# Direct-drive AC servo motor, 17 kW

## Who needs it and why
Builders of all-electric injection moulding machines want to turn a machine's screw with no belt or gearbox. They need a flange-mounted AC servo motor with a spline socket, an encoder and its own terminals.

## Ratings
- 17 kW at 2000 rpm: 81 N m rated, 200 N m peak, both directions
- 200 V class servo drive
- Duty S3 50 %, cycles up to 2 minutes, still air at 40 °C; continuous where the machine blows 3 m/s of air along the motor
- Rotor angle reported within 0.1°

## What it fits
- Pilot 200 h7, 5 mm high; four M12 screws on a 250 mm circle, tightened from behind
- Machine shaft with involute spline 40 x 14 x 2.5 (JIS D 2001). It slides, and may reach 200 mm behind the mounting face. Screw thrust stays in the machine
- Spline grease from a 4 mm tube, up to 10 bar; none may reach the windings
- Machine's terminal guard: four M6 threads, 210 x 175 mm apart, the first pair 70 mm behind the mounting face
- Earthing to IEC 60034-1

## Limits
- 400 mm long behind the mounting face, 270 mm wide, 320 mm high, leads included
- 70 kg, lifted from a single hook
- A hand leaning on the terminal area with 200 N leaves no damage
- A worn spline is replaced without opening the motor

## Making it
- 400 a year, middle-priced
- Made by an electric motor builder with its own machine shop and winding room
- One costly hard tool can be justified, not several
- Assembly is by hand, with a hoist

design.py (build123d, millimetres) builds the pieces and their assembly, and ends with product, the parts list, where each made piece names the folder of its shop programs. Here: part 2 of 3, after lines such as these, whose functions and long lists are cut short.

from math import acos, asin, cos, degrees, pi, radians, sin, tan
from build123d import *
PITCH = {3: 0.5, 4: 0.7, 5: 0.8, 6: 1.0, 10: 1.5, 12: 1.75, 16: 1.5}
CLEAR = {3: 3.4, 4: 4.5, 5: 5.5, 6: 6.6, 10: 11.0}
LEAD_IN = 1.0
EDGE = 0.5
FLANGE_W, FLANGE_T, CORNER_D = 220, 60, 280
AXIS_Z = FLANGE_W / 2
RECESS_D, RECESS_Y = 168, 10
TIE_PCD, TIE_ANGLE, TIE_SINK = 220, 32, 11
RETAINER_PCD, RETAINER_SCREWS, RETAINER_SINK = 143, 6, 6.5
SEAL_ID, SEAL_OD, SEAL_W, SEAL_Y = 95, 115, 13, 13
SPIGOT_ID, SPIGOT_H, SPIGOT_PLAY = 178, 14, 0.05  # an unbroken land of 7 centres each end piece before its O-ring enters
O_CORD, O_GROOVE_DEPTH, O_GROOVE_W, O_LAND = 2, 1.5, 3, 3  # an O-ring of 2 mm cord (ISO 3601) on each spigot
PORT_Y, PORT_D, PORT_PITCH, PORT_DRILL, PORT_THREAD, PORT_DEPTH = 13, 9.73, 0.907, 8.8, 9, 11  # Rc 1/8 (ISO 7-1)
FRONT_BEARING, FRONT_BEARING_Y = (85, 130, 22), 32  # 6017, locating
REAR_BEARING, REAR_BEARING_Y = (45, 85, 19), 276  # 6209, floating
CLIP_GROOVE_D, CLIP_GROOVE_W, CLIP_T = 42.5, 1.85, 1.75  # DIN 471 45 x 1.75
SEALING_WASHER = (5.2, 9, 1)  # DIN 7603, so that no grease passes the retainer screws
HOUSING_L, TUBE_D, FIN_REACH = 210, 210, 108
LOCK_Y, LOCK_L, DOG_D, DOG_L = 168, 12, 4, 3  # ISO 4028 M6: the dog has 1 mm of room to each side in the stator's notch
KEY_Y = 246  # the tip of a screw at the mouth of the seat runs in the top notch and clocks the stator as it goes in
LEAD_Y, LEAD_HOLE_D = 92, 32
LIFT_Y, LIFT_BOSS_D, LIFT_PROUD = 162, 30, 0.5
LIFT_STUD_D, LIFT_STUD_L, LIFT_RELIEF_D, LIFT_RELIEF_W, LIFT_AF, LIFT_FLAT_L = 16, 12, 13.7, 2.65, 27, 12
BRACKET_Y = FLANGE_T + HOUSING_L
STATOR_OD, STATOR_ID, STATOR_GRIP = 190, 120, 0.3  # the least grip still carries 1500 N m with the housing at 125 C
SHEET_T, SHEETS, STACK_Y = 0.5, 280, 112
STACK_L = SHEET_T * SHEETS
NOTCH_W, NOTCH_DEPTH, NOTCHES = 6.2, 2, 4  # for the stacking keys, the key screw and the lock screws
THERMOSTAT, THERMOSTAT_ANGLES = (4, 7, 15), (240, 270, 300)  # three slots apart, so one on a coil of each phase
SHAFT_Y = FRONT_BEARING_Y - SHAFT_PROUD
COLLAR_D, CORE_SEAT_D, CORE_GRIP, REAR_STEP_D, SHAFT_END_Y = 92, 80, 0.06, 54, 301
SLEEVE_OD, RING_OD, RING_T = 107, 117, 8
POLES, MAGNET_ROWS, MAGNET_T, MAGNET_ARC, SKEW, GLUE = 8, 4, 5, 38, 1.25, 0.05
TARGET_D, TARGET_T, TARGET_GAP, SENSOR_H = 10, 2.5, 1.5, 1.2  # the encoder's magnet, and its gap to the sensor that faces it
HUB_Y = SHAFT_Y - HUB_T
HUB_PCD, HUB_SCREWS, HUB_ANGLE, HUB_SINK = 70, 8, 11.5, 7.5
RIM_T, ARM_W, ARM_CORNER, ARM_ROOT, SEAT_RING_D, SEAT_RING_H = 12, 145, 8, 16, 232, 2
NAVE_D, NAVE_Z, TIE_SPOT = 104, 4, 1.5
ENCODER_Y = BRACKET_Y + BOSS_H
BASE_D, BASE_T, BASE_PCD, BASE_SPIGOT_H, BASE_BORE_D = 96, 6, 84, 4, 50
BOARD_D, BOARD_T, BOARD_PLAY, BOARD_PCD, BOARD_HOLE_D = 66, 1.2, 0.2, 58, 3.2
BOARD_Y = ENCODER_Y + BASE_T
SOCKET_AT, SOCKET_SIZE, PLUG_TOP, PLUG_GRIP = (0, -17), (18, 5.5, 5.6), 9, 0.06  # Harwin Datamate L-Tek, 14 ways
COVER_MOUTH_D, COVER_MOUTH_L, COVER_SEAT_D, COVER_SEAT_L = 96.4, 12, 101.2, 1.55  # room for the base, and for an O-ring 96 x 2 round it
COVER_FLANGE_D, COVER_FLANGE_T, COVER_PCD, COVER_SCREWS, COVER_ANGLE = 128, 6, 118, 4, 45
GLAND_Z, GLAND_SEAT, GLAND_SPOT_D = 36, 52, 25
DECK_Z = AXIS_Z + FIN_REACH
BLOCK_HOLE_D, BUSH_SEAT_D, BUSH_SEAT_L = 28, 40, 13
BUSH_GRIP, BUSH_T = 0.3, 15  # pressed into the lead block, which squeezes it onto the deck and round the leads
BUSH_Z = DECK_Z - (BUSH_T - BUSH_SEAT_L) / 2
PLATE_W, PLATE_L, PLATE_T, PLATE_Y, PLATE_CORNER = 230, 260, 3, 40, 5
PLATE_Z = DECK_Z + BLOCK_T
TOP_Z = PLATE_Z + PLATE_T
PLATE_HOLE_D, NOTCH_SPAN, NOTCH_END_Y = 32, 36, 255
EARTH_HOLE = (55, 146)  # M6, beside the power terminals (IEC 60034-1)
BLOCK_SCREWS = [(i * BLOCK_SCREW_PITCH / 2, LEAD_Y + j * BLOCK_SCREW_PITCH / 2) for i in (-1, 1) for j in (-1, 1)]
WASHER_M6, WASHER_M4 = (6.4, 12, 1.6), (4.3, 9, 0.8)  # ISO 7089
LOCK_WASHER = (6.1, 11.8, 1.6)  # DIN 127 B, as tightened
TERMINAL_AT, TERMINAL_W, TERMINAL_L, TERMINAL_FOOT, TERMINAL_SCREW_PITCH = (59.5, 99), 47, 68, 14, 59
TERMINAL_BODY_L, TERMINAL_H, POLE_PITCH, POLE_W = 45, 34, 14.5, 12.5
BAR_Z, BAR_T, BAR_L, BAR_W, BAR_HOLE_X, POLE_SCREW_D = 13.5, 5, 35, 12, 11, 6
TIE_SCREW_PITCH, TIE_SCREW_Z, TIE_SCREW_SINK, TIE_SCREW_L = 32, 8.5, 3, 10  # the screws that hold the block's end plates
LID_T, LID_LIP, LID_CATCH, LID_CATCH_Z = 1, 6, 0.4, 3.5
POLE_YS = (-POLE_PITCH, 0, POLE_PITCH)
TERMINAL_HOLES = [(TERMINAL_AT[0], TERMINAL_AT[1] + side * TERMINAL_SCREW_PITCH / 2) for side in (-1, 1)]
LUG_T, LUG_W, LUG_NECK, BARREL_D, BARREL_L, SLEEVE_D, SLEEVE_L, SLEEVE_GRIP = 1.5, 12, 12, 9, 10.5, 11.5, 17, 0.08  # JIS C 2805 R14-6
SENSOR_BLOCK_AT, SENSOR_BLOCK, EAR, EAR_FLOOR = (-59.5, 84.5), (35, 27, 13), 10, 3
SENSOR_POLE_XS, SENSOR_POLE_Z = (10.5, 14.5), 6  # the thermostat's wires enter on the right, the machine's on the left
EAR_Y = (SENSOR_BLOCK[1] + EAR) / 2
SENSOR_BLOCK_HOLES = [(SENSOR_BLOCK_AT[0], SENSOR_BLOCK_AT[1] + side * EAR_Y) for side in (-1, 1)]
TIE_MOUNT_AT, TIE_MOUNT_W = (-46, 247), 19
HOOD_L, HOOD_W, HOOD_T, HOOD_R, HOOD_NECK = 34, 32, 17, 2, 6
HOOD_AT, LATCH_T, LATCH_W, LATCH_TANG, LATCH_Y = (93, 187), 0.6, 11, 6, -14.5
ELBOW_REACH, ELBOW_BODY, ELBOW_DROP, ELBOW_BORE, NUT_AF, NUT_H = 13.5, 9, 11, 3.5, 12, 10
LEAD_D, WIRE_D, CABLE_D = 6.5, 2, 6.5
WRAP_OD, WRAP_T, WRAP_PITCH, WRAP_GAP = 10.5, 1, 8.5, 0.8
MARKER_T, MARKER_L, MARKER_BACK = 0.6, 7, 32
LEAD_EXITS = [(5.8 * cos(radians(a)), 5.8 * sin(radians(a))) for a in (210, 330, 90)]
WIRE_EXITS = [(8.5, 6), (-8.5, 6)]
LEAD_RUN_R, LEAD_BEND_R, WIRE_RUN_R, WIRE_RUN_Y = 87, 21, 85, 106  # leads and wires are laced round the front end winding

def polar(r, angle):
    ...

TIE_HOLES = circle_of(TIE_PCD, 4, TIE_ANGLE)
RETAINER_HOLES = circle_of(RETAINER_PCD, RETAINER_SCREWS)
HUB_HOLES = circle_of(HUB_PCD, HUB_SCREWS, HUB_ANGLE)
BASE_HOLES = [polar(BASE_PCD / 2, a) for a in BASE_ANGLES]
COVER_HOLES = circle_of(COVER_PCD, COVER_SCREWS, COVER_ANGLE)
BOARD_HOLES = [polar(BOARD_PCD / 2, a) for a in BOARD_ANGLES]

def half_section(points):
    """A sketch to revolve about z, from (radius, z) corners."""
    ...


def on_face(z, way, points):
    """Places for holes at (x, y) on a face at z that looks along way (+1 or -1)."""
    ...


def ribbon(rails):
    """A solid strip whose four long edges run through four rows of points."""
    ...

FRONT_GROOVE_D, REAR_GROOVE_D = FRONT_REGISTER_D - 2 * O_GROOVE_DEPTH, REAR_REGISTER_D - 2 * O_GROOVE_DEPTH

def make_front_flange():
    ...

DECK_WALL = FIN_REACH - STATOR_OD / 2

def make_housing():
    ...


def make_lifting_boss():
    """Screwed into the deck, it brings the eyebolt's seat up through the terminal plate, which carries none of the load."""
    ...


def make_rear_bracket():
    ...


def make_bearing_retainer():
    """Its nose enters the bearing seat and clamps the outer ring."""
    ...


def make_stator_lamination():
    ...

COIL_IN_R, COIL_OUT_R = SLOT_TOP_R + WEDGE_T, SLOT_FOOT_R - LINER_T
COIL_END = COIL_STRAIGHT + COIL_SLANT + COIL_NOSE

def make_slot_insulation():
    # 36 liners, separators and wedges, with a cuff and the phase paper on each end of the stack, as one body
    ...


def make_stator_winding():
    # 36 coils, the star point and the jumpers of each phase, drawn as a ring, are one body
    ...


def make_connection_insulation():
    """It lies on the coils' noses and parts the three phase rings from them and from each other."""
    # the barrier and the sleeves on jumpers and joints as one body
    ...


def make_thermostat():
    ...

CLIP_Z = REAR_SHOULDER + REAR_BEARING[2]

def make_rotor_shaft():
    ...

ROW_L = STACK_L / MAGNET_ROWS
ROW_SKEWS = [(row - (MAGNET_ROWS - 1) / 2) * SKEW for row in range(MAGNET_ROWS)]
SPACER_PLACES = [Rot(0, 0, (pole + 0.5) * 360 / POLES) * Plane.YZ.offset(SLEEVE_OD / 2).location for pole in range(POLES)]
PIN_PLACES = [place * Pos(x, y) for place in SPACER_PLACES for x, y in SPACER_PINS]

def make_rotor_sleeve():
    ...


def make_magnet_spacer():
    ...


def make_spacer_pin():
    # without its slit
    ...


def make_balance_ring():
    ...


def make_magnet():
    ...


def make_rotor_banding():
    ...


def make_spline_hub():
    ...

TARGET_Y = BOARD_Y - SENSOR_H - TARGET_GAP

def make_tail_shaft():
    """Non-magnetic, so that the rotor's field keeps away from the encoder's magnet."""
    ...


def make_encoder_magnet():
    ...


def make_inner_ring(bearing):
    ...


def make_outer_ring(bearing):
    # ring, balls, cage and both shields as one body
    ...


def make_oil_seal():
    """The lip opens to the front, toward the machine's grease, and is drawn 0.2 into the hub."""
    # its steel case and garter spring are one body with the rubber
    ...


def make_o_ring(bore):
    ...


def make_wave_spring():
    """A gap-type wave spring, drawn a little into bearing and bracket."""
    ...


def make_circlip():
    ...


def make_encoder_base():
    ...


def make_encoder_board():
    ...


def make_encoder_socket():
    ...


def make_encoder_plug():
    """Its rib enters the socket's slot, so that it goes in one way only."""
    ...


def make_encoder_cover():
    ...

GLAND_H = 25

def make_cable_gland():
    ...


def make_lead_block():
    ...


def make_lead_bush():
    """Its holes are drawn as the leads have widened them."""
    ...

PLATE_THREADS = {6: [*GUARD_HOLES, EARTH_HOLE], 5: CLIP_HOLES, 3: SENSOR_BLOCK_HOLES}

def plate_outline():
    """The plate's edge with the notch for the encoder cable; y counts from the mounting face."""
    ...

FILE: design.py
def make_terminal_plate():
    with BuildPart() as plate:
        extrude(plate_outline(), PLATE_T)
        with Locations((0, LEAD_Y), (0, LIFT_Y)):
            Hole(PLATE_HOLE_D / 2)
        with Locations(*BLOCK_SCREWS):
            Hole(CLEAR[6] / 2)
        with Locations(*TERMINAL_HOLES):
            Hole(CLEAR[4] / 2)
        for d, places in PLATE_THREADS.items():
            with Locations(*places):
                Hole(d / 2)
    return plate.part


TIE_SCREW_PLACES = [Rot(0, 0, turn) * Pos(side * TIE_SCREW_PITCH / 2, TIE_SCREW_SINK - TERMINAL_L / 2, TIE_SCREW_Z) * Rot(90, 0, 0) for turn in (0, 180) for side in (-1, 1)]
TIE_SCREW_THREAD = TIE_SCREW_L + 1


def make_terminal_block():
    half, bottom = TERMINAL_W / 2, (Align.CENTER, Align.CENTER, Align.MIN)
    with BuildPart() as block:
        with BuildSketch(Plane.XZ):
            Polygon((-half + 4, 0), (half - 4, 0), (half, 4), (half, TERMINAL_FOOT), (-half, TERMINAL_FOOT), (-half, 4), align=None)
        extrude(amount=TERMINAL_L / 2, both=True)
        fillet(block.edges().group_by(Axis.Z)[-1].filter_by(Axis.X), 1)
        with Locations((0, 0, TERMINAL_FOOT)):
            Box(TERMINAL_W, TERMINAL_BODY_L, TERMINAL_H - TERMINAL_FOOT, align=bottom)
        # a channel for each pole, with barriers between them that run down both sides
        with Locations(*[(0, y, BAR_Z) for y in POLE_YS]):
            Box(TERMINAL_W, POLE_W, TERMINAL_H, align=bottom, mode=Mode.SUBTRACT)
        with Locations(*[(x, y, 0) for x in (-half, half) for y in POLE_YS]):
            Box(8, POLE_W, BAR_Z, align=bottom, mode=Mode.SUBTRACT)
        with Locations(*[(x, y, BAR_Z) for x in (-BAR_HOLE_X, BAR_HOLE_X) for y in POLE_YS]):
            Hole(POLE_SCREW_D / 2 + EDGE, 5)
        with Locations(*[(x, 0, TERMINAL_H - LID_CATCH_Z - 1) for x in (-half, half)]):
            Box(2 * LID_CATCH, TERMINAL_L, 2, mode=Mode.SUBTRACT)
        with GridLocations(0, TERMINAL_SCREW_PITCH, 1, 2):
            Hole(CLEAR[4] / 2)
        for way in (1, -1):
            # ribs, top notch and rivet holes of the end plates, and the pockets of the tie screws
            with BuildSketch(Plane((0, way * TERMINAL_BODY_L / 2, 0), x_dir=(-way, 0, 0), z_dir=(0, way, 0))):
                with Locations((-4, 25), (5, 25)):
                    Rectangle(2, 9)
                with Locations((-14, 24.5), (15, 24.5)):
                    Rectangle(11, 9)
                with Locations((0, 17), (0, TERMINAL_H)):
                    with GridLocations(12, 0, 2, 1):
                        Rectangle(11, 2.4)
                with Locations((-20.5, 31.5), (20.5, 31.5)):
                    Circle(1)
            extrude(amount=-0.6, mode=Mode.SUBTRACT)
            with BuildSketch(Plane((0, way * TERMINAL_L / 2, TIE_SCREW_Z), x_dir=(-way, 0, 0), z_dir=(0, way, 0))):
                with GridLocations(TIE_SCREW_PITCH, 0, 2, 1):
                    RegularPolygon(3.8, 6, rotation=30)
            extrude(amount=-TIE_SCREW_SINK, mode=Mode.SUBTRACT)
        with Locations(*TIE_SCREW_PLACES):
            Hole(3 / 2, TIE_SCREW_THREAD)
    return block.part


def make_terminal_bar():
    with BuildPart() as bar:
        Box(BAR_L, BAR_W, BAR_T, align=(Align.CENTER, Align.CENTER, Align.MIN))
        with GridLocations(2 * BAR_HOLE_X, 0, 2, 1):
            Hole(POLE_SCREW_D / 2)
    return bar.part


def make_terminal_lid():
    with BuildPart() as lid:
        with BuildSketch(Plane.XZ):
            with Locations((0, LID_T)):
                Rectangle(TERMINAL_W + 2 * LID_T, LID_LIP, align=(Align.CENTER, Align.MAX))
            Rectangle(TERMINAL_W, LID_LIP, align=(Align.CENTER, Align.MAX), mode=Mode.SUBTRACT)
            for side in (-1, 1):
                Polygon(*[(side * (TERMINAL_W / 2 - x), z) for x, z in ((0, -LID_CATCH_Z), (LID_CATCH, -LID_CATCH_Z), (0, LID_T - LID_LIP))][::side], align=None)
        extrude(amount=TERMINAL_BODY_L / 2, both=True)
        fillet(lid.edges().group_by(Axis.Z)[-1].filter_by(Axis.Y), LID_T)
    return lid.part


def make_ring_lug():
    """The eye lies on z = 0, and the barrel points to -x."""
    with BuildPart() as lug:
        with BuildSketch():
            Circle(LUG_W / 2)
            Polygon((0, -LUG_W / 2), (0, LUG_W / 2), (-LUG_NECK, 2.5), (-LUG_NECK, -2.5), align=None)
            Circle(WASHER_M6[0] / 2, mode=Mode.SUBTRACT)
        extrude(amount=LUG_T)
        with BuildSketch(Plane.YZ.offset(-LUG_NECK)):
            with Locations((0, BARREL_D / 2)):
                Circle(BARREL_D / 2)
                Circle(BARREL_D / 2 - LUG_T, mode=Mode.SUBTRACT)
        extrude(amount=-BARREL_L)
    return lug.part


def make_lug_sleeve():
    wide, slim, bore = SLEEVE_D / 2, LEAD_D / 2 + 1.2, (BARREL_D - SLEEVE_GRIP) / 2
    with BuildPart() as sleeve:
        revolve(half_section([(bore, 0), (wide - 0.5, 0), (wide, 1.5), (wide, SLEEVE_L - 6), (slim, SLEEVE_L - 2), (slim, SLEEVE_L),
                              (slim - 1, SLEEVE_L), (slim - 1, SLEEVE_L - 2), (bore, SLEEVE_L - 6)]), Axis.Z)
    return sleeve.part


def make_lead_marker():
    with BuildPart() as marker:
        with BuildSketch():
            Circle(LEAD_D / 2 + 0.2 + MARKER_T)
            Circle(LEAD_D / 2 + 0.2, mode=Mode.SUBTRACT)
        extrude(amount=MARKER_L / 2, both=True)
    return marker.part


def make_sensor_block():
    width, length, height = SENSOR_BLOCK
    with BuildPart() as block:
        with BuildSketch():
            RectangleRounded(width, length, 1.5)
            RectangleRounded(EAR, length + 2 * EAR, 1)
            RectangleRounded(EAR + 7, length + 4, 1)
        extrude(amount=height)
        with BuildSketch(Plane.XY.offset(EAR_FLOOR)):
            with GridLocations(0, 2 * EAR_Y, 1, 2):
                Rectangle(7, 7)
        extrude(amount=height, mode=Mode.SUBTRACT)
        with GridLocations(0, 2 * EAR_Y, 1, 2):
            Hole(CLEAR[3] / 2)
        # windows in the sides of both ears
        with Locations(*[(0, side * (EAR_Y + 1), EAR_FLOOR + 4) for side in (-1, 1)]):
            Box(EAR, 3, 4, mode=Mode.SUBTRACT)
        # seams of its cover
        with BuildSketch(Plane.XZ.offset(-length / 2 + 4), Plane.XZ.offset(length / 2 - 9)):
            Rectangle(width + 2, 2 * height + 2)
            Rectangle(width - 1, 2 * height - 1, mode=Mode.SUBTRACT)
        extrude(amount=0.8, mode=Mode.SUBTRACT)
        # wire entries
        with Locations(*[Location((side * x, length / 2, SENSOR_POLE_Z), (-90, 0, 0)) for x in SENSOR_POLE_XS for side in (-1, 1)]):
            Hole(1.6, 6)
    return block.part


def make_tie_mount():
    with BuildPart() as mount:
        with BuildSketch():
            RectangleRounded(TIE_MOUNT_W, TIE_MOUNT_W, 1)
        extrude(amount=1.5)
        with BuildSketch(Plane.XY.offset(1.5)):
            Rectangle(11, 11)
        extrude(amount=3.2, taper=20)
        with Locations((0, 0, 2.4)):
            Box(TIE_MOUNT_W, 4, 1.8, mode=Mode.SUBTRACT)
            Box(4, TIE_MOUNT_W, 1.8, mode=Mode.SUBTRACT)
    return mount.part


INSERT_W, INSERT_T, INSERT_Y = 25, 14, 2.5


def make_plug_hood():
    """Its mouth lies at x = 0, and the cable leaves toward -x."""
    with BuildPart() as hood:
        for x, width in ((0, HOOD_W), (-HOOD_L + 9, HOOD_W), (-HOOD_L, HOOD_W - 12)):
            with BuildSketch(Plane.YZ.offset(x)):
                RectangleRounded(width, HOOD_T, HOOD_R)
        loft(ruled=True)
        with BuildSketch(Plane.YZ.offset(-HOOD_L)):
            Circle(6.5)
        extrude(amount=-HOOD_NECK)
        with BuildSketch(Plane.YZ.offset(-HOOD_L - HOOD_NECK)):
            Circle(CABLE_D / 2 + 0.2)
        extrude(amount=12, mode=Mode.SUBTRACT)
        with BuildSketch(Plane.YZ):
            with Locations((INSERT_Y, 0)):
                Rectangle(INSERT_W, INSERT_T)
        extrude(amount=-10, mode=Mode.SUBTRACT)
        with Locations((0, LATCH_Y + LATCH_T / 2)):
            Box(2 * LATCH_TANG, LATCH_T, LATCH_W, mode=Mode.SUBTRACT)
        # grip grooves
        with Locations(*[(-x, side * HOOD_W / 2) for x in (8, 11, 14) for side in (-1, 1)]):
            Box(1, 1, HOOD_T, mode=Mode.SUBTRACT)
        # windows of the catches between its two shells
        with Locations(*[(-x, side * HOOD_W / 2, -HOOD_T / 2 + 3.5) for x in (4, 20) for side in (-1, 1)]):
            Box(5, 1.6, 1.6, mode=Mode.SUBTRACT)
    return hood.part


def make_plug_insert():
    with BuildPart() as insert:
        with BuildSketch(Plane.YZ.offset(-10)):
            Rectangle(INSERT_W, INSERT_T)
        extrude(amount=15)
        with BuildSketch(Plane.YZ.offset(-2)):
            RectangleRounded(INSERT_W - 6, INSERT_T - 3, 1)
            for row, pins in ((-3, 6), (0, 4), (3, 6)):
                with Locations((0, row)):
                    with GridLocations(2.8, 0, pins, 1):
                        Rectangle(1.4, 0.8, mode=Mode.SUBTRACT)
        extrude(amount=7, mode=Mode.SUBTRACT)
        # seat and head of the screw that holds it in the hood
        with BuildSketch(Plane.YZ.offset(5)):
            with Locations((INSERT_W / 2 - 0.5, 0)):
                Circle(2)
                Circle(1.2, mode=Mode.SUBTRACT)
        extrude(amount=-1.5, mode=Mode.SUBTRACT)
    return insert.part


def make_plug_latch():
    with BuildPart() as latch:
        with BuildSketch():
            Polygon((-LATCH_TANG, 0), (5, 0), (5, 4.4), (5 - LATCH_T, 4.4), (5 - LATCH_T, LATCH_T), (-LATCH_TANG, LATCH_T), align=None)
        extrude(amount=LATCH_W / 2, both=True)
    return latch.part


def make_spiral_wrap(path):
    """A band wound round the cable's path, from the start of that path."""
    turns, steps = int(path.length / WRAP_PITCH) - 1, 8
    width, start = WRAP_PITCH - WRAP_GAP, path @ 0
    corners = ((0, WRAP_OD / 2 - WRAP_T), (0, WRAP_OD / 2), (width, WRAP_OD / 2), (width, WRAP_OD / 2 - WRAP_T))

    def spot(k, ahead, r):
        u = (k * WRAP_PITCH / steps + ahead) / path.length
        across = (path % u).cross(Vector(0, 0, 1)).normalized()
        c, s = polar(r, k * 360 / steps)
        return path @ u - start + across * c + (path % u).cross(across) * s

    with BuildPart() as wrap:
        add(ribbon([[spot(k, ahead, r) for k in range(turns * steps + 1)] for ahead, r in corners]))
    return wrap.part


ELBOW_THREAD = 6.5


def make_grease_elbow():
    """R 1/8 along -z into the port, and an M8 x 1 tube end along -y."""
    half = ELBOW_BODY / 2
    with BuildPart() as elbow:
        with BuildSketch(Plane.YZ):
            Polygon((half, 4), (half, ELBOW_REACH + 2), (2, ELBOW_REACH + half), (-ELBOW_DROP + 2, ELBOW_REACH + half),
                    (-ELBOW_DROP + 2, ELBOW_REACH - half), (-half, ELBOW_REACH - half), (-half, 4), align=None)
        extrude(amount=half, both=True)
        chamfer(elbow.edges().group_by(Axis.X)[0] + elbow.edges().group_by(Axis.X)[-1], 1.2)
        with BuildSketch(Plane.XY.offset(-ELBOW_THREAD)):
            Circle(PORT_D / 2)
        extrude(amount=ELBOW_THREAD + 4)
        with BuildSketch(Plane.XZ.offset(ELBOW_DROP - 2)):
            with Locations((0, ELBOW_REACH)):
                Circle(8 / 2)
        extrude(amount=8)
        with BuildSketch(Plane.XY.offset(-ELBOW_THREAD)):
            Circle(ELBOW_BORE / 2)
        extrude(amount=ELBOW_THREAD + ELBOW_REACH + 2, mode=Mode.SUBTRACT)
        with BuildSketch(Plane.XZ):
            with Locations((0, ELBOW_REACH)):
                Circle(ELBOW_BORE / 2 - 0.25)
        extrude(amount=ELBOW_DROP + 6, mode=Mode.SUBTRACT)
    return elbow.part


def make_tube_nut():
    with BuildPart() as nut:
        with BuildSketch():
            RegularPolygon(NUT_AF / 2, 6, major_radius=False)
        extrude(amount=NUT_H)
        revolve(half_section([(4, 0), (NUT_AF / 2 - 0.2, 0), (NUT_AF / 2 + 1.5, 1), (NUT_AF / 2 + 1.5, NUT_H - 1), (NUT_AF / 2 - 0.2, NUT_H),
                              (2.1, NUT_H), (2.1, NUT_H - 2), (4, NUT_H - 2)]), Axis.Z, mode=Mode.INTERSECT)
    return nut.part


# ---------------------------------------------------------------- screws


def shank(d, length):
    point = min(0.12 * d, 0.6)
    return [(0, -length), (d / 2 - point, -length), (d / 2, -length + point), (d / 2, 0)]


def make_cap_screw(d, length):
    """ISO 4762."""
    head, key = {3: (5.5, 2.5), 4: (7, 3), 5: (8.5, 4), 6: (10, 5), 10: (16, 8)}[d]
    with BuildPart() as screw:
        revolve(half_section([*shank(d, length), (head / 2, 0), (head / 2, 0.9 * d), (head / 2 - 0.09 * d, d), (0, d)]), Axis.Z)
        with BuildSketch(Plane.XY.offset(d)):
            RegularPolygon(key / 2, 6, major_radius=False)
        extrude(amount=-0.55 * d, mode=Mode.SUBTRACT)
    return screw.part


def make_pan_screw(d, length):
    """ISO 7045."""
    head, height = {3: (5.6, 2.4), 4: (8, 3.1), 6: (12, 4.6)}[d]
    with BuildPart() as screw:
        revolve(half_section([*shank(d, length), (head / 2, 0), (head / 2, 0.45 * height), (0.43 * head, 0.8 * height), (0.3 * head, height), (0, height)]), Axis.Z)
        with BuildSketch(Plane.XY.offset(height)):
            Rectangle(0.55 * head, 0.2 * d)
            Rectangle(0.2 * d, 0.55 * head)
        extrude(amount=-0.6 * height, mode=Mode.SUBTRACT)
    return screw.part


def make_set_screw(d, length):
    """ISO 4028, with a dog point."""
    with BuildPart() as screw:
        revolve(half_section([(0, -length), (DOG_D / 2, -length), (DOG_D / 2, DOG_L - length), (d / 2, DOG_L + EDGE - length), (d / 2, 0), (0, 0)]), Axis.Z)
        with BuildSketch():
            RegularPolygon(d / 4, 6, major_radius=False)
        extrude(amount=-0.6 * d, mode=Mode.SUBTRACT)
    return screw.part


def make_washer(bore, outside, thickness):
    with BuildPart() as washer:
        with BuildSketch():
            Circle(outside / 2)
            Circle(bore / 2, mode=Mode.SUBTRACT)
        extrude(amount=thickness)
    return washer.part


def make_lock_washer():
    with BuildPart() as washer:
        add(make_washer(*LOCK_WASHER))
        Box(LOCK_WASHER[1], 0.8, 2 * LOCK_WASHER[2], align=(Align.MIN, Align.CENTER, Align.CENTER), mode=Mode.SUBTRACT)
    return washer.part


def make_lock_nut():
    """ISO 10511 M4."""
    with BuildPart() as nut:
        with BuildSketch():
            RegularPolygon(7 / 2, 6, major_radius=False)
        extrude(amount=3.5)
        Cylinder(6.8 / 2, 5, align=(Align.CENTER, Align.CENTER, Align.MIN))
        Hole(4 / 2)
    return nut.part


# ---------------------------------------------------------------- assembly


def station(y, turn=0):
    """The place of a round piece on the motor's axis, y behind the mounting face."""
    return Plane((0, y, AXIS_Z), x_dir=(-1, 0, 0), z_dir=(0, 1, 0)).location * Rot(0, 0, turn)


def screws_at(y, way, points):
    """Places for screws whose heads look to the rear (+1) or to the front (-1)."""
    return [station(0) * place for place in on_face(y, way, points)]


def through(path, step=12):
    """A cable's points and directions along a curve."""
    count = round(path.length / step)
    return [["frame", [round(v, 2) for v in path @ (k / count)], [round(v, 3) for v in path % (k / count)]] for k in range(count + 1)]


UP, DOWN, REAR, FRONT, LEFT, RIGHT = (0, 0, 1), (0, 0, -1), (0, 1, 0), (0, -1, 0), (-1, 0, 0), (1, 0, 0)
TERMINAL = Pos(*TERMINAL_AT, TOP_Z)
LUG_Z = BAR_Z + BAR_T
LEAD_RUNS = [  # from the phase rings out and back over the coils' noses: angle, radius, y
    [(-12, 65, 73.2), (5, 69, 72.6), (22, 78.5, 72.6), (37, 85.2, 75.5), (52, 87, 82.5)],
    [(185, 71.5, 73.2), (171, 74.5, 72.6), (157, 80.5, 72.8), (143, 85.4, 76), (128, 87, 82.5)],
    [(-8, 83.4, 77.8), (8, 85.6, 79.5), (24, 87, 85), (44, 87, 92.5)],
]
LEAD_LOOPS = [  # from the plate over to the lugs
    [(-6.5, 84.5, 242), (-11, 69, 252.5), (-11, 59.5, 263.5), (-8.5, 61.5, 273.5), (-5.5, 70, 279.5), (-1.5, 80.5, 277.5), (3.5, 86, 268)],
    [(2, 87.7, 242), (-6, 85, 251), (-17, 82, 259.5), (-20.5, 85.5, 271.5), (-14.5, 94, 279.5), (-5, 101, 277.5), (6.5, 102, 265)],
    [(-2, 97.3, 242), (-8, 96.3, 251.5), (-17.5, 96, 258.5), (-22, 100, 269.5), (-17.5, 107.5, 277.5), (-7.5, 114, 277.5), (3, 116.5, 268.5)],
]
WIRE_LOOPS = [
    [(8, 102, 243), (2, 118, 247), (-14, 125, 248.5), (-33, 121, 248), (-46.5, 110, 244)],
    [(-8, 102, 243), (-10, 111, 251), (-22, 116, 253.5), (-35, 114, 252), (-43, 107, 245)],
]
WRAP_Z = TOP_Z + WRAP_OD / 2
HOOD = Pos(*HOOD_AT, TOP_Z + HOOD_T / 2)
CABLE_ARCH = [(-8, 277.5, 226.5), (-4, 262.5, 235.5), (5, 257.5, 246), (12, 256.5, 249.5), (31.5, 255, 248.5)]  # up through the notch
CABLE_LYING = [(x, y, WRAP_Z) for x, y in ((55, 236), (52.5, 217), (35, 206), (8.5, 197), (-13, 190.5))]
CABLE_RETURN = [(-30, 167, 244.5), (-18, 146.5, 250), (10, 149, 251.5), (30, 177, 247)]


def bend(points, enters, leaves):
    """An evenly bent stretch of cable through points, with its direction at both ends."""
    return Spline(*points, tangents=[Vector(way).normalized() for way in (enters, leaves)], tangent_scalars=(1, 1))


def about_axis(angle, r, y):
    """A point at an angle and a radius from the motor's axis, y behind the mounting face."""
    return (station(y, angle) * Pos(r, 0, 0)).position


def round_axis(angle, way):
    """The direction round the axis at an angle, toward larger (+1) or smaller (-1) angles."""
    return about_axis(angle + way * 90, 1, 0) - about_axis(0, 0, 0)


def lead_path(pole):
    """Brazed to its phase ring, laced round the end winding, then up through the bush and over to its lug."""
    x, y = LEAD_EXITS[pole][0], LEAD_Y + LEAD_EXITS[pole][1]
    run = LEAD_RUNS[pole]
    way = 1 if run[0][0] < 90 else -1
    lift_off = 90 - way * degrees(asin((LEAD_BEND_R - way * x) / (LEAD_RUN_R + LEAD_BEND_R)))
    upright = (x, y, AXIS_Z + (LEAD_RUN_R + LEAD_BEND_R) * sin(radians(lift_off)))
    barrel = (TERMINAL * Pos(-BAR_HOLE_X - LUG_NECK - BARREL_L, POLE_YS[pole], LUG_Z + BARREL_D / 2)).position
    mouth = barrel - Vector(SLEEVE_L - BARREL_L, 0, 0)
    with BuildLine() as lead:
        laced = bend([*(about_axis(*point) for point in run), about_axis(lift_off, LEAD_RUN_R, y)], round_axis(run[0][0], way), round_axis(lift_off, way))
        TangentArc(laced @ 1, upright, tangent=laced % 1)
        rise = Line(upright, (x, y, DECK_Z + BUSH_SEAT_L))
        bend([rise @ 1, *LEAD_LOOPS[pole], mouth], UP, RIGHT)
        Line(mouth, barrel)
    return lead.wire()


def thermostat_terminal(angle, side):
    return (station(STACK_Y - COIL_END, angle) * Pos(COIL_OUT_R + THERMOSTAT[0] / 2, side * 1.5, THERMOSTAT[2])).position


def link_path(first, second):
    """The wire from one thermostat to the next."""
    arch = [about_axis(first + (second - first) * share, WIRE_RUN_R, WIRE_RUN_Y) for share in (0.33, 0.67)]
    with BuildLine() as wire:
        bend([thermostat_terminal(first, 1), *arch, thermostat_terminal(second, -1)], REAR, FRONT)
    return wire.wire()


def wire_path(pole):
    """From the first or the last thermostat round the end winding, through the bush and over to the sensor terminal block."""
    x, y = WIRE_EXITS[pole][0], LEAD_Y + WIRE_EXITS[pole][1]
    angle, way, last = ((THERMOSTAT_ANGLES[0], -1, 110), (THERMOSTAT_ANGLES[-1], 1, 430))[pole]
    first = angle + way * 10
    entry = Vector(SENSOR_BLOCK_AT[0] + SENSOR_POLE_XS[pole], SENSOR_BLOCK_AT[1] + SENSOR_BLOCK[1] / 2, TOP_Z + SENSOR_POLE_Z)
    with BuildLine() as wire:
        laced = ThreePointArc(*[about_axis(a, WIRE_RUN_R, WIRE_RUN_Y) for a in (first, (first + last) / 2, last)])
        bend([thermostat_terminal(angle, way), laced @ 0], REAR, laced % 0)
        bend([laced @ 1, about_axis(last + way * 12, WIRE_RUN_R + 5, WIRE_RUN_Y - 3.5), (x, y, BUSH_Z)], laced % 1, UP)
        rise = Line((x, y, BUSH_Z), (x, y, BUSH_Z + BUSH_T))
        bend([rise @ 1, *WIRE_LOOPS[pole], entry], UP, FRONT)
        Line(entry, entry - Vector(0, 6, 0))
    return wire.wire()


def cable_paths():
    """The encoder cable from its board to the signal plug, and the stretch that is wrapped."""
    plug = (station(BOARD_Y) * Pos(*SOCKET_AT, BOARD_T + PLUG_TOP)).position
    gland_y = ENCODER_Y + GLAND_Z
    radius = gland_y - plug.Y
    neck = (HOOD * Pos(-HOOD_L - HOOD_NECK, 0, 0)).position
    climb, ahead, back = (0, -1, 0.3), (0.3, -1, 0), (-1, -0.4, 0)
    with BuildLine() as wrapped:
        bend([*CABLE_ARCH, CABLE_LYING[0]], climb, ahead)
        bend(CABLE_LYING, ahead, back)
        bend([CABLE_LYING[-1], *CABLE_RETURN, neck], back, RIGHT)
    with BuildLine() as cable:
        turn = TangentArc(plug, plug + Vector(0, radius, radius), tangent=REAR)
        rise = Line(turn @ 1, (0, gland_y, AXIS_Z + GLAND_SEAT + GLAND_H))
        bend([rise @ 1, (-3, gland_y - 22, 214.5), CABLE_ARCH[0]], UP, climb)
        add(wrapped.line)
        Line(neck, neck + Vector(12, 0, 0))
    return cable.wire(), wrapped.wire()


def marker_place(path):
    u = 1 - MARKER_BACK / path.length
    return Plane(path @ u, z_dir=path % u).location


if __name__ == "__main__":
    leads = [lead_path(pole) for pole in range(3)]
    wires = [*(wire_path(pole) for pole in range(2)), *(link_path(a, b) for a, b in zip(THERMOSTAT_ANGLES, THERMOSTAT_ANGLES[1:]))]
    cable, wrapped = cable_paths()
    lamination, magnet, balance_ring = make_stator_lamination(), make_magnet(), make_balance_ring()
    thermostat, spacer, pin, lock_washer, tie_screw = make_thermostat(), make_magnet_spacer(), make_spacer_pin(), make_lock_washer(), make_pan_screw(3, TIE_SCREW_L)
    flange_screw, bracket_screw, hub_screw = make_cap_screw(10, 70), make_cap_screw(10, 30), make_cap_screw(6, 25)
    retainer_screw, plate_screw, encoder_screw = make_cap_screw(5, 50), make_cap_screw(6, 30), make_cap_screw(4, 12)

    small_screw, block_screw, pole_screw, lock_screw = make_pan_screw(3, 6), make_pan_screw(4, 25), make_pan_screw(POLE_SCREW_D, 10), make_set_screw(6, LOCK_L)
    washer, block_washer, sealing_washer, lock_nut = make_washer(*WASHER_M6), make_washer(*WASHER_M4), make_washer(*SEALING_WASHER), make_lock_nut()
    bar, lug, sleeve, marker = make_terminal_bar(), make_ring_lug(), make_lug_sleeve(), make_lead_marker()
    magnet_places = [station(STACK_Y + row * ROW_L, pole * 360 / POLES + skew) for row, skew in enumerate(ROW_SKEWS) for pole in range(POLES)]
    spacer_places = [station(STACK_Y) * place for place in SPACER_PLACES]
    thermostat_places = [station(STACK_Y - COIL_END, angle) * Pos(COIL_OUT_R, 0, 0) for angle in THERMOSTAT_ANGLES]
    pole_places = [TERMINAL * Pos(x, y, LUG_Z + lift) for x, lift in ((-BAR_HOLE_X, LUG_T), (BAR_HOLE_X, 0)) for y in POLE_YS]
    lock_reach = STATOR_OD / 2 - NOTCH_DEPTH + LOCK_L
    sleeve_places = [TERMINAL * Pos(-BAR_HOLE_X - LUG_NECK, y, LUG_Z + BARREL_D / 2) * Rot(0, -90, 0) for y in POLE_YS]
    socket_place = station(BOARD_Y) * Pos(*SOCKET_AT, BOARD_T)
    elbow_place = Plane((-FLANGE_W / 2, PORT_Y, AXIS_Z), x_dir=(0, -1, 0), z_dir=(-1, 0, 0)).location

    assembly = Compound(children=[
        station(0) * make_front_flange(),  # Front flange-1
        station(FLANGE_T) * make_housing(),  # Housing-1
        station(BRACKET_Y) * make_rear_bracket(),  # Rear bracket-1
        station(FLANGE_T + O_LAND + O_GROOVE_W / 2) * make_o_ring(FRONT_GROOVE_D),  # Spigot O-ring-1
        station(BRACKET_Y - O_LAND - O_GROOVE_W / 2) * make_o_ring(REAR_GROOVE_D),  # Rear spigot O-ring-1
        *[place * flange_screw for place in screws_at(TIE_SINK, -1, TIE_HOLES)],  # Flange screw
        *[place * bracket_screw for place in screws_at(BRACKET_Y + RIM_T - TIE_SPOT, 1, TIE_HOLES)],  # Bracket screw
        *[station(STACK_Y + k * SHEET_T) * lamination for k in range(SHEETS)],  # Stator lamination
        station(STACK_Y) * make_slot_insulation(),  # Slot insulation-1
        station(STACK_Y) * make_stator_winding(),  # Stator winding-1
        station(STACK_Y - COIL_END) * make_connection_insulation(),  # Connection insulation-1
        *[place * thermostat for place in thermostat_places],  # Thermostat
        Pos(0, KEY_Y, DECK_Z) * washer,  # Key screw washer-1
        Pos(0, KEY_Y, DECK_Z + WASHER_M6[2]) * make_cap_screw(6, 16),  # Stator key screw, thread lock-1
        Pos(0, LIFT_Y, DECK_Z) * make_lifting_boss(),  # Lifting boss-1
        *[station(LOCK_Y, turn) * Pos(lock_reach, 0, 0) * Rot(0, 90, 0) * lock_screw for turn in (0, 180)],  # Stator lock screw, thread lock
        station(SHAFT_Y) * make_rotor_shaft(),  # Rotor shaft-1
        station(STACK_Y) * make_rotor_sleeve(),  # Rotor sleeve-1
        *[station(y) * balance_ring for y in (STACK_Y - RING_T, STACK_Y + STACK_L)],  # Balance ring
        *[place * spacer for place in spacer_places],  # Magnet spacer
        *[station(STACK_Y) * place * pin for place in PIN_PLACES],  # Spacer pin
        *[place * magnet for place in magnet_places],  # Rotor magnet
        station(STACK_Y) * make_rotor_banding(),  # Rotor banding-1
        station(HUB_Y) * make_spline_hub(),  # Spline hub-1
        *[place * hub_screw for place in screws_at(HUB_Y + HUB_SINK, -1, HUB_HOLES)],  # Hub screw, thread lock
        station(SEAL_Y) * make_oil_seal(),  # Oil seal-1
        station(FRONT_BEARING_Y) * make_inner_ring(FRONT_BEARING),  # Front bearing inner ring-1
        station(FRONT_BEARING_Y) * make_outer_ring(FRONT_BEARING),  # Front bearing outer ring-1
        station(FRONT_BEARING_Y + FRONT_BEARING[2]) * make_bearing_retainer(),  # Bearing retainer-1
        *[place * sealing_washer for place in screws_at(RECESS_Y + RETAINER_SINK, -1, RETAINER_HOLES)],  # Sealing washer
        *[place * retainer_screw for place in screws_at(RECESS_Y + RETAINER_SINK - SEALING_WASHER[2], -1, RETAINER_HOLES)],  # Retainer screw, thread lock
        station(REAR_BEARING_Y) * make_inner_ring(REAR_BEARING),  # Rear bearing inner ring-1
        station(REAR_BEARING_Y) * make_outer_ring(REAR_BEARING),  # Rear bearing outer ring-1
        station(SHAFT_Y + CLIP_Z + (CLIP_GROOVE_W - CLIP_T) / 2) * make_circlip(),  # Circlip-1
        station(REAR_BEARING_Y + REAR_BEARING[2]) * make_wave_spring(),  # Wave spring-1
        station(SHAFT_END_Y) * make_tail_shaft(),  # Tail shaft-1
        station(TARGET_Y - TARGET_T) * make_encoder_magnet(),  # Encoder magnet-1
        station(ENCODER_Y) * make_encoder_base(),  # Encoder base-1
        *[place * encoder_screw for place in screws_at(BOARD_Y, 1, BASE_HOLES)],  # Base screw, thread lock
        station(BOARD_Y) * make_encoder_board(),  # Encoder board-1
        *[place * small_screw for place in screws_at(BOARD_Y + BOARD_T, 1, BOARD_HOLES)],  # Board screw, thread lock
        socket_place * make_encoder_socket(),  # Encoder socket-1
        socket_place * make_encoder_plug(),  # Encoder plug-1
        station(ENCODER_Y + COVER_SEAT_L / 2) * make_o_ring(BASE_D),  # Cover O-ring-1
        station(ENCODER_Y) * make_encoder_cover(),  # Encoder cover-1
        *[place * encoder_screw for place in screws_at(ENCODER_Y + COVER_FLANGE_T, 1, COVER_HOLES)],  # Cover screw
        Pos(0, ENCODER_Y + GLAND_Z, AXIS_Z + GLAND_SEAT) * make_cable_gland(),  # Cable gland-1
        Pos(*EARTH_HOLE, TOP_Z) * washer,  # Earth washer-1
        Pos(*EARTH_HOLE, TOP_Z + WASHER_M6[2]) * lock_washer,  # Earth lock washer-1
        Pos(*EARTH_HOLE, TOP_Z + WASHER_M6[2] + LOCK_WASHER[2]) * make_cap_screw(6, 12),  # Earth screw-1
        Pos(0, LEAD_Y, DECK_Z) * make_lead_block(),  # Lead block-1
        Pos(0, LEAD_Y, BUSH_Z) * make_lead_bush(),  # Lead bush-1
        Pos(0, 0, PLATE_Z) * make_terminal_plate(),  # Terminal plate-1
        *[Pos(x, y, TOP_Z) * washer for x, y in BLOCK_SCREWS],  # Plate washer
        *[Pos(x, y, TOP_Z + WASHER_M6[2]) * plate_screw for x, y in BLOCK_SCREWS],  # Plate screw
        TERMINAL * make_terminal_block(),  # Terminal block-1
        *[TERMINAL * Pos(0, y, BAR_Z) * bar for y in POLE_YS],  # Terminal bar
        *[TERMINAL * place * tie_screw for place in TIE_SCREW_PLACES],  # Terminal tie screw
        TERMINAL * Pos(0, 0, TERMINAL_H) * make_terminal_lid(),  # Terminal lid-1
        *[Pos(x, y, TOP_Z + TERMINAL_FOOT) * block_washer for x, y in TERMINAL_HOLES],  # Terminal block washer
        *[Pos(x, y, TOP_Z + TERMINAL_FOOT + WASHER_M4[2]) * block_screw for x, y in TERMINAL_HOLES],  # Terminal block screw
        *[place * lock_nut for place in on_face(PLATE_Z, -1, TERMINAL_HOLES)],  # Terminal block nut
        *[place * lock_washer for place in pole_places],  # Terminal lock washer
        *[place * Pos(0, 0, LOCK_WASHER[2]) * pole_screw for place in pole_places],  # Terminal screw
        *[TERMINAL * Pos(-BAR_HOLE_X, y, LUG_Z) * lug for y in POLE_YS],  # Ring lug
        sleeve_places[0] * sleeve,  # U lug sleeve-1
        sleeve_places[1] * sleeve,  # V lug sleeve-1
        sleeve_places[2] * sleeve,  # W lug sleeve-1
        *[marker_place(lead) * marker for lead in leads],  # Lead marker
        Pos(*SENSOR_BLOCK_AT, TOP_Z) * make_sensor_block(),  # Sensor terminal block-1
        *[Pos(x, y, TOP_Z + EAR_FLOOR) * small_screw for x, y in SENSOR_BLOCK_HOLES],  # Sensor block screw
        Pos(*TIE_MOUNT_AT, TOP_Z) * make_tie_mount(),  # Tie mount-1
        Pos(wrapped @ 0) * make_spiral_wrap(wrapped),  # Spiral wrap-1
        HOOD * make_plug_hood(),  # Signal plug hood-1
        HOOD * Pos(0, INSERT_Y, 0) * make_plug_insert(),  # Signal plug insert-1
        HOOD * Pos(0, LATCH_Y, 0) * make_plug_latch(),  # Signal plug latch-1
        elbow_place * make_grease_elbow(),  # Grease elbow-1
        elbow_place * Pos(0, -ELBOW_DROP, ELBOW_REACH) * Rot(90, 0, 0) * make_tube_nut(),  # Tube nut-1
    ])

    def copies(name, count):
        return [f"{name}-{k + 1}" for k in range(count)]

    def put(names, way, travel):
        return {"put": [names] if isinstance(names, str) else names, "from": way, "travel": travel}

    def along(direction):
        return [round(v, 4) for v in direction]

    def thread(male, d, pitch, start, end):
        return {"male": male, "d": d, "pitch": pitch, "from": start, "to": end}

    def fit(d, z, size, position=None):
        """A toleranced diameter of a round piece, at z along its axis."""
        return {"at": [0, d / 2, z], "size": size, "ra": 0.8 if size[-1] in "56" else 1.6, **({"position": position} if position else {})}

    def level(at):
        """A face that sets the encoder's gap, the magnets' room or a seal's squeeze."""
        return {"at": at, "place": 0.05}

    def pattern(points, z):
        return [{"at": [round(x, 3), round(y, 3), z], "position": 0.2} for x, y in points]

    def drawing(datums, *features):
        return {"general": "ISO 2768-mK", "datums": datums, "features": features}

    spigot_land = (O_LAND + O_GROOVE_W + SPIGOT_H - LEAD_IN) / 2
    CREAM, BLACK_STEEL = "#e9e6cf paint", "blackened steel"
    laminations, magnets = copies("Stator lamination", SHEETS), copies("Rotor magnet", POLES * MAGNET_ROWS)
    spacers, pins, thermostats = copies("Magnet spacer", POLES), copies("Spacer pin", len(PIN_PLACES)), copies("Thermostat", len(THERMOSTAT_ANGLES))
    pin_pairs = list(zip(pins[::2], pins[1::2]))
    sleeves = [f"{phase} lug sleeve-1" for phase in "UVW"]
    front_bearing = {"bought": "deep groove ball bearing 6017 ZZ C3, 85 x 130 x 22, with polyurea grease for 160 C", "material": "bearing steel 100Cr6", "finish": "steel"}
    rear_bearing = {"bought": "deep groove ball bearing 6209 ZZ C3, 45 x 85 x 19, with polyurea grease for 160 C", "material": "bearing steel 100Cr6", "finish": "steel"}
    power_block = "barrier terminal block, 3 poles with M6 screws for 14 mm2, 600 V 90 A, with lid"
    signal_plug = "16-way signal plug with hood (Honda MR-16), 3 A"
    elbow = "compression elbow R 1/8 for 4 mm grease tube"
    lug_sleeve = {"bought": "vinyl sleeve for 14 mm2 lugs", "material": "PVC", "grams": 1}
    split_washer = {"bought": "lock washer DIN 127 B M6", "material": "spring steel", "finish": "zinc steel", "grams": 0.8}

    product = {
        "name": "Direct-drive AC servo motor, 17 kW, with spline hub",
        "yearly": 400,
        "part_of": "all-electric injection moulding machine",
        "pieces": {
            "Front flange": {"folder": "front_flange", "material": "cast iron", "finish": CREAM, "inside": "steel"},  # the whole mounting side stays bare
            "Housing": {"folder": "housing", "material": "aluminium 6063-T6", "finish": "black paint",
                        "threads": [thread(False, LIFT_STUD_D, PITCH[LIFT_STUD_D], [0, FIN_REACH, LIFT_Y - FLANGE_T], [0, FIN_REACH - DECK_WALL, LIFT_Y - FLANGE_T])]},
            "Lifting boss": {"folder": "lifting_boss", "material": "structural steel S355", "finish": BLACK_STEEL,
                             "threads": [thread(True, LIFT_STUD_D, PITCH[LIFT_STUD_D], [0, 0, -LIFT_RELIEF_W], [0, 0, -LIFT_STUD_L])]},
            "Rear bracket": {"folder": "rear_bracket", "material": "cast iron", "finish": CREAM},
            "Bearing retainer": {"folder": "bearing_retainer", "material": "mild steel S235", "finish": BLACK_STEEL},
            "Stator lamination": {"folder": "stator_lamination", "material": "electrical steel M400-50A", "finish": "steel"},
            "Rotor shaft": {"folder": "rotor_shaft", "material": "alloy steel 42CrMo4", "finish": "steel"},
            "Rotor sleeve": {"folder": "rotor_sleeve", "material": "structural steel S355", "finish": "steel"},
            "Magnet spacer": {"folder": "magnet_spacer", "material": "aluminium 5052-H32", "finish": "aluminium"},
            "Balance ring": {"folder": "balance_ring", "material": "stainless steel 304", "finish": "stainless steel"},
            "Spline hub": {"folder": "spline_hub", "material": "case-hardening steel 16MnCr5", "finish": BLACK_STEEL},
            "Tail shaft": {"folder": "tail_shaft", "material": "stainless steel 303", "finish": "stainless steel"},
            "Encoder base": {"folder": "encoder_base", "material": "aluminium 6061-T6", "finish": "aluminium"},
            "Encoder board": {"folder": "encoder_board", "material": "FR4", "finish": "green plastic"},
            "Encoder cover": {"folder": "encoder_cover", "material": "aluminium 6061-T6", "finish": CREAM},
            "Lead block": {"folder": "lead_block", "material": "aluminium 6061-T6", "finish": CREAM},
            "Terminal plate": {"folder": "terminal_plate", "material": "structural steel S355", "finish": CREAM},
            # paper, wire and fibre are bought; the maker lines the slots, winds the stator and bands the rotor
            "Slot insulation": {"bought": "aramid paper slot liners, layer separators, wedges and phase paper, class H", "material": "aramid paper", "finish": "#e8dcc0 plastic", "grams": 170, "flexible": True},
            "Connection insulation": {"bought": "aramid paper barrier and sleeving, class H", "material": "aramid paper", "finish": "#e8dcc0 plastic", "grams": 12, "flexible": True},
            "Stator winding": {"bought": "enamelled copper wire 1.0 mm, inverter grade, class H, wound in place as a three-phase stator winding 200 V 60 A", "material": "copper", "finish": "copper", "grams": 4900},
            "Thermostat": {"bought": "winding thermostat 140 C, normally closed, 250 V 2.5 A", "finish": "white plastic", "grams": 3},
            # the peak current puts 520 kA/m on the magnets' edges, and the grade's knee lies at 600 kA/m at 150 C
            "Rotor magnet": {"bought": "NdFeB arc magnet N38UH, R58.5 x R53.5 x 34.6 +-0.05, 38 deg, radially oriented, unmagnetised", "material": "NdFeB", "finish": "nickel", "grams": 48},
            "Spacer pin": {"bought": "spring pin ISO 8752 2.5 x 8, A2", "material": "stainless spring steel 301", "finish": "stainless steel", "grams": 0.2},
            "Rotor banding": {"bought": "aramid fibre band in epoxy resin, wound in place", "material": "aramid", "finish": "#c9b458 plastic", "grams": 35, "flexible": True},  # only until it has cured
            "Front bearing inner ring": {**front_bearing, "grams": 290},
            "Front bearing outer ring": {**front_bearing, "grams": 600},
            "Rear bearing inner ring": {**rear_bearing, "grams": 120},
            "Rear bearing outer ring": {**rear_bearing, "grams": 300},
            "Oil seal": {"bought": "radial shaft lip seal 95 x 115 x 13, FKM", "material": "rubber FKM", "finish": "#5e3630 rubber", "grams": 70},
            "Spigot O-ring": {"bought": "O-ring 185 x 2, FKM 75", "material": "rubber FKM", "finish": "black rubber", "grams": 3.5},
            "Rear spigot O-ring": {"bought": "O-ring 188 x 2, FKM 75", "material": "rubber FKM", "finish": "black rubber", "grams": 3.5},
            "Cover O-ring": {"bought": "O-ring 96 x 2, FKM 75", "material": "rubber FKM", "finish": "black rubber", "grams": 1.8},
            "Wave spring": {"bought": "wave washer spring for 85 mm bearing seats, 84 x 72 x 0.76, free height 7, 260 N at 4", "material": "spring steel", "finish": BLACK_STEEL, "grams": 9, "flexible": True},
            "Circlip": {"bought": "circlip DIN 471 45 x 1.75", "material": "spring steel", "finish": BLACK_STEEL, "grams": 8, "flexible": True},
            "Encoder magnet": {"bought": "diametric SmCo encoder magnet 10 x 2.5", "material": "SmCo", "finish": "nickel", "grams": 1.6},
            "Encoder socket": {"bought": "Harwin Datamate L-Tek 14-way latching header, 3 A, 125 C", "material": "PPS-GF40", "finish": "black plastic", "grams": 0.9},
            "Encoder plug": {"bought": "Harwin Datamate L-Tek 14-way crimp plug, 3 A, 125 C", "material": "PPS-GF40", "finish": "black plastic", "grams": 1},
            "Cable gland": {"bought": "GLAND M16", "material": "brass", "finish": "nickel"},
            "Lead bush": {"bought": "multi-hole sealing insert for a 40 seat, 15 long, FKM 60, holes 3 x 6 and 2 x 1.8", "material": "rubber FKM", "finish": "black rubber", "grams": 32},
            "Terminal block": {"bought": power_block, "material": "PBT-GF30 V0", "finish": "black plastic", "grams": 85,
                               "threads": [thread(False, 3, PITCH[3], along(place.position), along((place * Pos(0, 0, -TIE_SCREW_THREAD)).position)) for place in TIE_SCREW_PLACES]},
            "Terminal bar": {"bought": power_block, "material": "brass", "finish": "nickel", "grams": 15,
                             "threads": [thread(False, POLE_SCREW_D, PITCH[POLE_SCREW_D], [x, 0, BAR_T], [x, 0, 0]) for x in (-BAR_HOLE_X, BAR_HOLE_X)]},
            "Terminal tie screw": {"bought": "ISO7045 M3x10", "finish": "zinc steel"},
            "Terminal lid": {"bought": power_block, "material": "PC V0", "finish": "clear", "grams": 3},
            "Ring lug": {"bought": "crimp ring lug R14-6, 14 mm2, 90 A", "material": "copper", "finish": "tin", "grams": 5},
            "U lug sleeve": {**lug_sleeve, "finish": "#d8202f plastic"},
            "V lug sleeve": {**lug_sleeve, "finish": "#e0c020 plastic"},
            "W lug sleeve": {**lug_sleeve, "finish": "#1f4fa0 plastic"},
            "Lead marker": {"bought": "cable marker tag for 6.5 mm leads", "material": "PVC", "finish": "white plastic", "grams": 0.2},
            "Sensor terminal block": {"bought": "covered terminal block, 2 poles, 250 V 10 A", "material": "PBT-GF30 V0", "finish": "black plastic", "grams": 18},
            "Tie mount": {"bought": "self-adhesive cable tie mount 19 x 19", "material": "PA6", "finish": "#efead6 plastic", "grams": 1},
            "Spiral wrap": {"bought": "spiral cable wrap 10 mm", "material": "LDPE", "finish": "black plastic", "grams": 8, "flexible": True},
            "Signal plug hood": {"bought": signal_plug, "material": "ABS", "finish": "#9aa09a plastic", "grams": 12},
            "Signal plug insert": {"bought": signal_plug, "material": "PBT-GF30", "finish": "#1c48b0 plastic", "grams": 6},
            "Signal plug latch": {"bought": signal_plug, "material": "stainless steel 304", "finish": "stainless steel", "grams": 0.6},
            "Grease elbow": {"bought": elbow, "material": "brass", "finish": "brass", "grams": 18,
                             "threads": [thread(True, PORT_D, PORT_PITCH, [0, 0, 0], [0, 0, -ELBOW_THREAD]),
                                         thread(True, 8, 1, [0, -ELBOW_DROP + 2, ELBOW_REACH], [0, -ELBOW_DROP - 6, ELBOW_REACH])]},
            "Tube nut": {"bought": elbow, "material": "brass", "finish": "brass", "grams": 6, "threads": [thread(False, 8, 1, [0, 0, 0], [0, 0, NUT_H - 2])]},
            "Flange screw": {"bought": "ISO4762 M10x70", "finish": BLACK_STEEL},
            "Bracket screw": {"bought": "ISO4762 M10x30", "finish": BLACK_STEEL},
            "Hub screw, thread lock": {"bought": "ISO4762 M6x25", "finish": "steel"},
            "Retainer screw, thread lock": {"bought": "ISO4762 M5x50", "finish": BLACK_STEEL},
            "Sealing washer": {"bought": "sealing washer DIN 7603 A 5 x 9 x 1", "material": "copper", "finish": "copper", "grams": 0.4},
            "Stator lock screw, thread lock": {"bought": "dog point set screw ISO 4028 M6 x 12", "material": "steel", "finish": BLACK_STEEL, "grams": 1.7,
                                               "threads": [thread(True, 6, PITCH[6], [0, 0, 0], [0, 0, DOG_L - LOCK_L])]},
            "Stator key screw, thread lock": {"bought": "ISO4762 M6x16", "finish": BLACK_STEEL},
            "Key screw washer": {"bought": "ISO7089 M6", "finish": BLACK_STEEL},
            "Base screw, thread lock": {"bought": "ISO4762 M4x12"},
            "Cover screw": {"bought": "ISO4762 M4x12"},
            "Board screw, thread lock": {"bought": "ISO7045 M3x6"},
            "Earth screw": {"bought": "ISO4762 M6x12", "finish": "zinc steel"},
            "Earth lock washer": split_washer,
            "Earth washer": {"bought": "ISO7089 M6"},
            "Plate screw": {"bought": "ISO4762 M6x30", "finish": BLACK_STEEL},
            "Plate washer": {"bought": "ISO7089 M6", "finish": BLACK_STEEL},
            "Terminal block screw": {"bought": "ISO7045 M4x25", "finish": "brass"},
            "Terminal block washer": {"bought": "ISO7089 M4", "finish": "brass"},
            "Terminal block nut": {"bought": "ISO10511 M4"},
            "Terminal screw": {"bought": "ISO7045 M6x10", "finish": "nickel"},
            "Terminal lock washer": split_washer,
            "Sensor block screw": {"bought": "ISO7045 M3x6", "finish": "brass"},
        },
        "bodies": {
            "frame": ["Housing-1"],
            "rotor": ["Rotor shaft-1", "Rotor sleeve-1", *copies("Balance ring", 2), *spacers, *pins, *magnets, "Rotor banding-1", "Spline hub-1", *copies("Hub screw, thread lock", HUB_SCREWS),
                      "Front bearing inner ring-1", "Rear bearing inner ring-1", "Circlip-1", "Tail shaft-1", "Encoder magnet-1"],
        },
        "joins": [
            *[[sheet, "Housing-1", "press"] for sheet in laminations],  # the housing is shrunk on at 160 C
            *[[a, b, "glue"] for a, b in zip(laminations, laminations[1:])],  # bonding varnish, cured under pressure
            ["Slot insulation-1", laminations[0], "glue"],  # impregnating varnish bonds it to every sheet, and the winding, its barrier and the thermostats to it
            ["Stator winding-1", "Slot insulation-1", "glue"],
            *[[one, "Stator winding-1", "glue"] for one in ("Connection insulation-1", *thermostats)],
            ["Rotor sleeve-1", "Rotor shaft-1", "press"],  # sleeve, rings and bearings go on warm
            *[[ring, "Rotor shaft-1", "press"] for ring in copies("Balance ring", 2)],
            *[[one, other, "press"] for strip, pair in zip(spacers, pin_pairs) for one in pair for other in (strip, "Rotor sleeve-1")],
            *[[one, "Rotor sleeve-1", "glue"] for one in magnets],
            *[["Rotor banding-1", one, "glue"] for one in (*magnets, *copies("Balance ring", 2))],
            ["Front bearing inner ring-1", "Rotor shaft-1", "press"],
            ["Rear bearing inner ring-1", "Rotor shaft-1", "press"],
            ["Circlip-1", "Rotor shaft-1", "snap"],
            ["Tail shaft-1", "Rotor shaft-1", "press"],
            ["Encoder magnet-1", "Tail shaft-1", "glue"],
            ["Oil seal-1", "Front flange-1", "press"],
            ["Lead bush-1", "Lead block-1", "press"],
            ["Encoder socket-1", "Encoder board-1", "solder"],
            ["Encoder plug-1", "Encoder socket-1", "press"],  # its two latches are left out
            *[[one, f"Ring lug-{k + 1}", "press"] for k, one in enumerate(sleeves)],
            ["Terminal lid-1", "Terminal block-1", "snap"],
            ["Tie mount-1", "Terminal plate-1", "glue"],
            ["Signal plug hood-1", "Terminal plate-1", "rests"],  # it hangs on its cable until the machine's plug takes it
            ["Spiral wrap-1", "Terminal plate-1", "rests"],  # it grips the encoder cable, which lies on the plate
        ],
        "joints": [{"name": "rotor", "type": "hinge", "on": "frame", "moves": "rotor", "at": [0, FRONT_BEARING_Y + FRONT_BEARING[2] / 2, AXIS_Z], "axis": REAR}],
        # 42 turns a phase give 1.36 N m per ampere: 60 A at rated torque, 150 A at peak.
        # At 17 kW copper, iron, seal and bearings lose 850 W, and fins and flange shed 7.6 W/K into still air of 40 C. So the rating is the
        # moulding machine's duty, S3 50 % in cycles of up to 2 minutes: frame 96 C, winding 112 C, against thermostats that open at 140 C.
        # Without pause the motor gives 55 N m at 2000 rpm, or the full 81 N m where the machine blows 3 m/s of air along the fins.
        # The magnets carry the torque to the sleeve; 200 V gives the peak up to 1775 rpm, and the rated torque up to 2000
        "drives": [{"joint": "rotor", "by": ["Stator winding-1", "Rotor sleeve-1"], "rated": 81, "peak": 200, "speed": 12000, "brake": False}],
        # Supply, all from the servo drive in the machine's cabinet, which also holds the contactor and the stop circuit:
        #   U, V, W, 200 V, 60 A rated and 150 A peak: three 14 mm2 leads for 200 C from the terminal block to the winding. Leads, lugs and bars
        #     carry 90 A without pause; the peak warms them by 0.7 K a second, half as fast as the winding, so the thermostats guard them too
        #   protective earth: the machine's conductor goes to the earth screw behind the terminal block; bare faces join plate, lead block and housing
        #   thermostat loop, 24 V 10 mA: three in series, on two 0.5 mm2 wires from the sensor terminal block, to the drive's overheat input
        #   encoder, 5 V 0.25 A, with A, B, Z, U, V and W as RS-422 pairs: one shielded cable from the signal plug to the board
        "cables": [
            *[{"d": LEAD_D, "finish": "black rubber", "through": through(lead, 9)} for lead in leads],  # fine-stranded, brazed to the winding and crimped in the lugs
            *[{"d": WIRE_D, "finish": "black rubber", "through": through(wire, 6)} for wire in wires],
            {"d": CABLE_D, "finish": "black rubber", "through": through(cable)},
        ],
        "order": [
            {"put": ["Housing-1"]},
            put("Key screw washer-1", UP, 10),
            put("Stator key screw, thread lock-1", UP, 25),
            {"group": "stator", "steps": [
                {"put": laminations[:1]},
                *[put(sheet, REAR, 5) for sheet in laminations[1:]],
                {"put": ["Slot insulation-1"], "in_place": "threaded"},  # the liners are pushed in one by one, the wedges after the coils
                {"put": ["Stator winding-1"], "in_place": "wound"},  # the coils are wound on formers and fed in through the slot mouths
                {"put": ["Connection insulation-1"], "in_place": "threaded"},  # it goes on before the jumpers are brazed; then all is laced and varnished
                *[put(one, along(Plane(place).x_dir), 20) for one, place in zip(thermostats, thermostat_places)],
            ]},
            put("@stator", REAR, 200),  # leads folded into the bore, top notch on the key screw; once it is cold, the rear register is bored true to it
            put("Stator lock screw, thread lock-1", LEFT, 20),
            put("Stator lock screw, thread lock-2", RIGHT, 20),
            put("Lifting boss-1", UP, 20),  # tightened to 50 N m, with thread lock, which also seals it
            {"group": "rear end", "steps": [{"put": ["Rear bracket-1"]}, put("Rear spigot O-ring-1", FRONT, 20), put("Wave spring-1", FRONT, 50)]},
            put("@rear end", REAR, 60),
            put(copies("Bracket screw", 4), REAR, 60),
            {"group": "front end", "steps": [
                {"put": ["Rotor shaft-1"]},
                put("Balance ring-1", REAR, 200),
                put("Rotor sleeve-1", REAR, 200),
                put("Balance ring-2", REAR, 60),
                *[put(one, along(Plane(place).z_dir), 15) for strip, pair, place in zip(spacers, pin_pairs, spacer_places) for one in (strip, list(pair))],
                *[put(one, along(Plane(place).x_dir), 20) for one, place in zip(magnets, magnet_places)],
                {"put": ["Rotor banding-1"], "in_place": "wound"},  # then the rotor is balanced at its rings to G2.5, and magnetised in an eight-pole fixture
                put("Bearing retainer-1", FRONT, 40),
                put(["Front bearing inner ring-1", "Front bearing outer ring-1"], FRONT, 30),
                put(["Rear bearing inner ring-1", "Rear bearing outer ring-1"], REAR, 45),
                put("Circlip-1", REAR, 25),
                put("Front flange-1", FRONT, 45),
                put("Spigot O-ring-1", REAR, 260),
                put(copies("Sealing washer", RETAINER_SCREWS), FRONT, 25),
                put(copies("Retainer screw, thread lock", RETAINER_SCREWS), FRONT, 75),
                put("Spline hub-1", FRONT, 85),  # a film of anaerobic sealant on its face keeps the grease from getting behind the oil seal
                put(copies("Hub screw, thread lock", HUB_SCREWS), FRONT, 50),
                put("Oil seal-1", FRONT, 35),  # back first, over the hub's tapered nose
            ]},
            # Lowered upright on a mandrel that is screwed into the shaft's rear end and runs in a bush in the bracket's bore, so that the magnets never touch the teeth
            put("@front end", FRONT, 260),
            put(copies("Flange screw", 4), FRONT, 90),
            put("Tail shaft-1", REAR, 30),  # in the mandrel's place; a bar through the spline takes the press force off the bearings
            put("Encoder magnet-1", REAR, 10),
            put("Encoder base-1", REAR, 20),
            put(copies("Base screw, thread lock", len(BASE_HOLES)), REAR, 20),
            {"group": "board", "steps": [{"put": ["Encoder board-1"]}, put("Encoder socket-1", REAR, 10)]},
            put("@board", REAR, 20),
            put(copies("Board screw, thread lock", len(BOARD_HOLES)), REAR, 20),
            put("Encoder plug-1", REAR, 15),  # then the sensor is calibrated against a reference encoder, to 0.05 degrees, and stores the pole angle
            put("Cover O-ring-1", REAR, 25),
            {"group": "cover", "steps": [{"put": ["Encoder cover-1"]}, put("Cable gland-1", UP, 25)]},
            put("@cover", REAR, 30),
            put(copies("Cover screw", COVER_SCREWS), REAR, 65),
            {"group": "lead exit", "steps": [{"put": ["Lead block-1"]}, put("Lead bush-1", DOWN, 20)]},
            put("@lead exit", UP, 20),  # threaded over the leads and wires
            {"group": "plate", "steps": [
                {"put": ["Terminal plate-1"]},
                put(["Terminal block-1", *copies("Terminal bar", 3)], UP, 20),
                put(copies("Terminal tie screw", 4)[:2], FRONT, 20),
                put(copies("Terminal tie screw", 4)[2:], REAR, 20),
                put(copies("Terminal block washer", 2), UP, 25),
                put(copies("Terminal block screw", 2), UP, 50),
                put(copies("Terminal block nut", 2), DOWN, 10),
                put("Sensor terminal block-1", UP, 20),
                put(copies("Sensor block screw", 2), UP, 20),
                put("Tie mount-1", UP, 10),
                put("Earth washer-1", UP, 10),
                put("Earth lock washer-1", UP, 10),
                put("Earth screw-1", UP, 20),
            ]},
            put("@plate", UP, 20),
            put(copies("Plate washer", 4), UP, 10),  # on bare metal, so that the four screws earth the plate
            put(copies("Plate screw", 4), UP, 40),
            {"put": copies("Lead marker", 3), "in_place": "threaded"},
            put(copies("Ring lug", 3), UP, 25),
            put(sleeves, LEFT, 11),  # they are on the leads before the lugs are crimped
            put(copies("Terminal lock washer", 6), UP, 20),
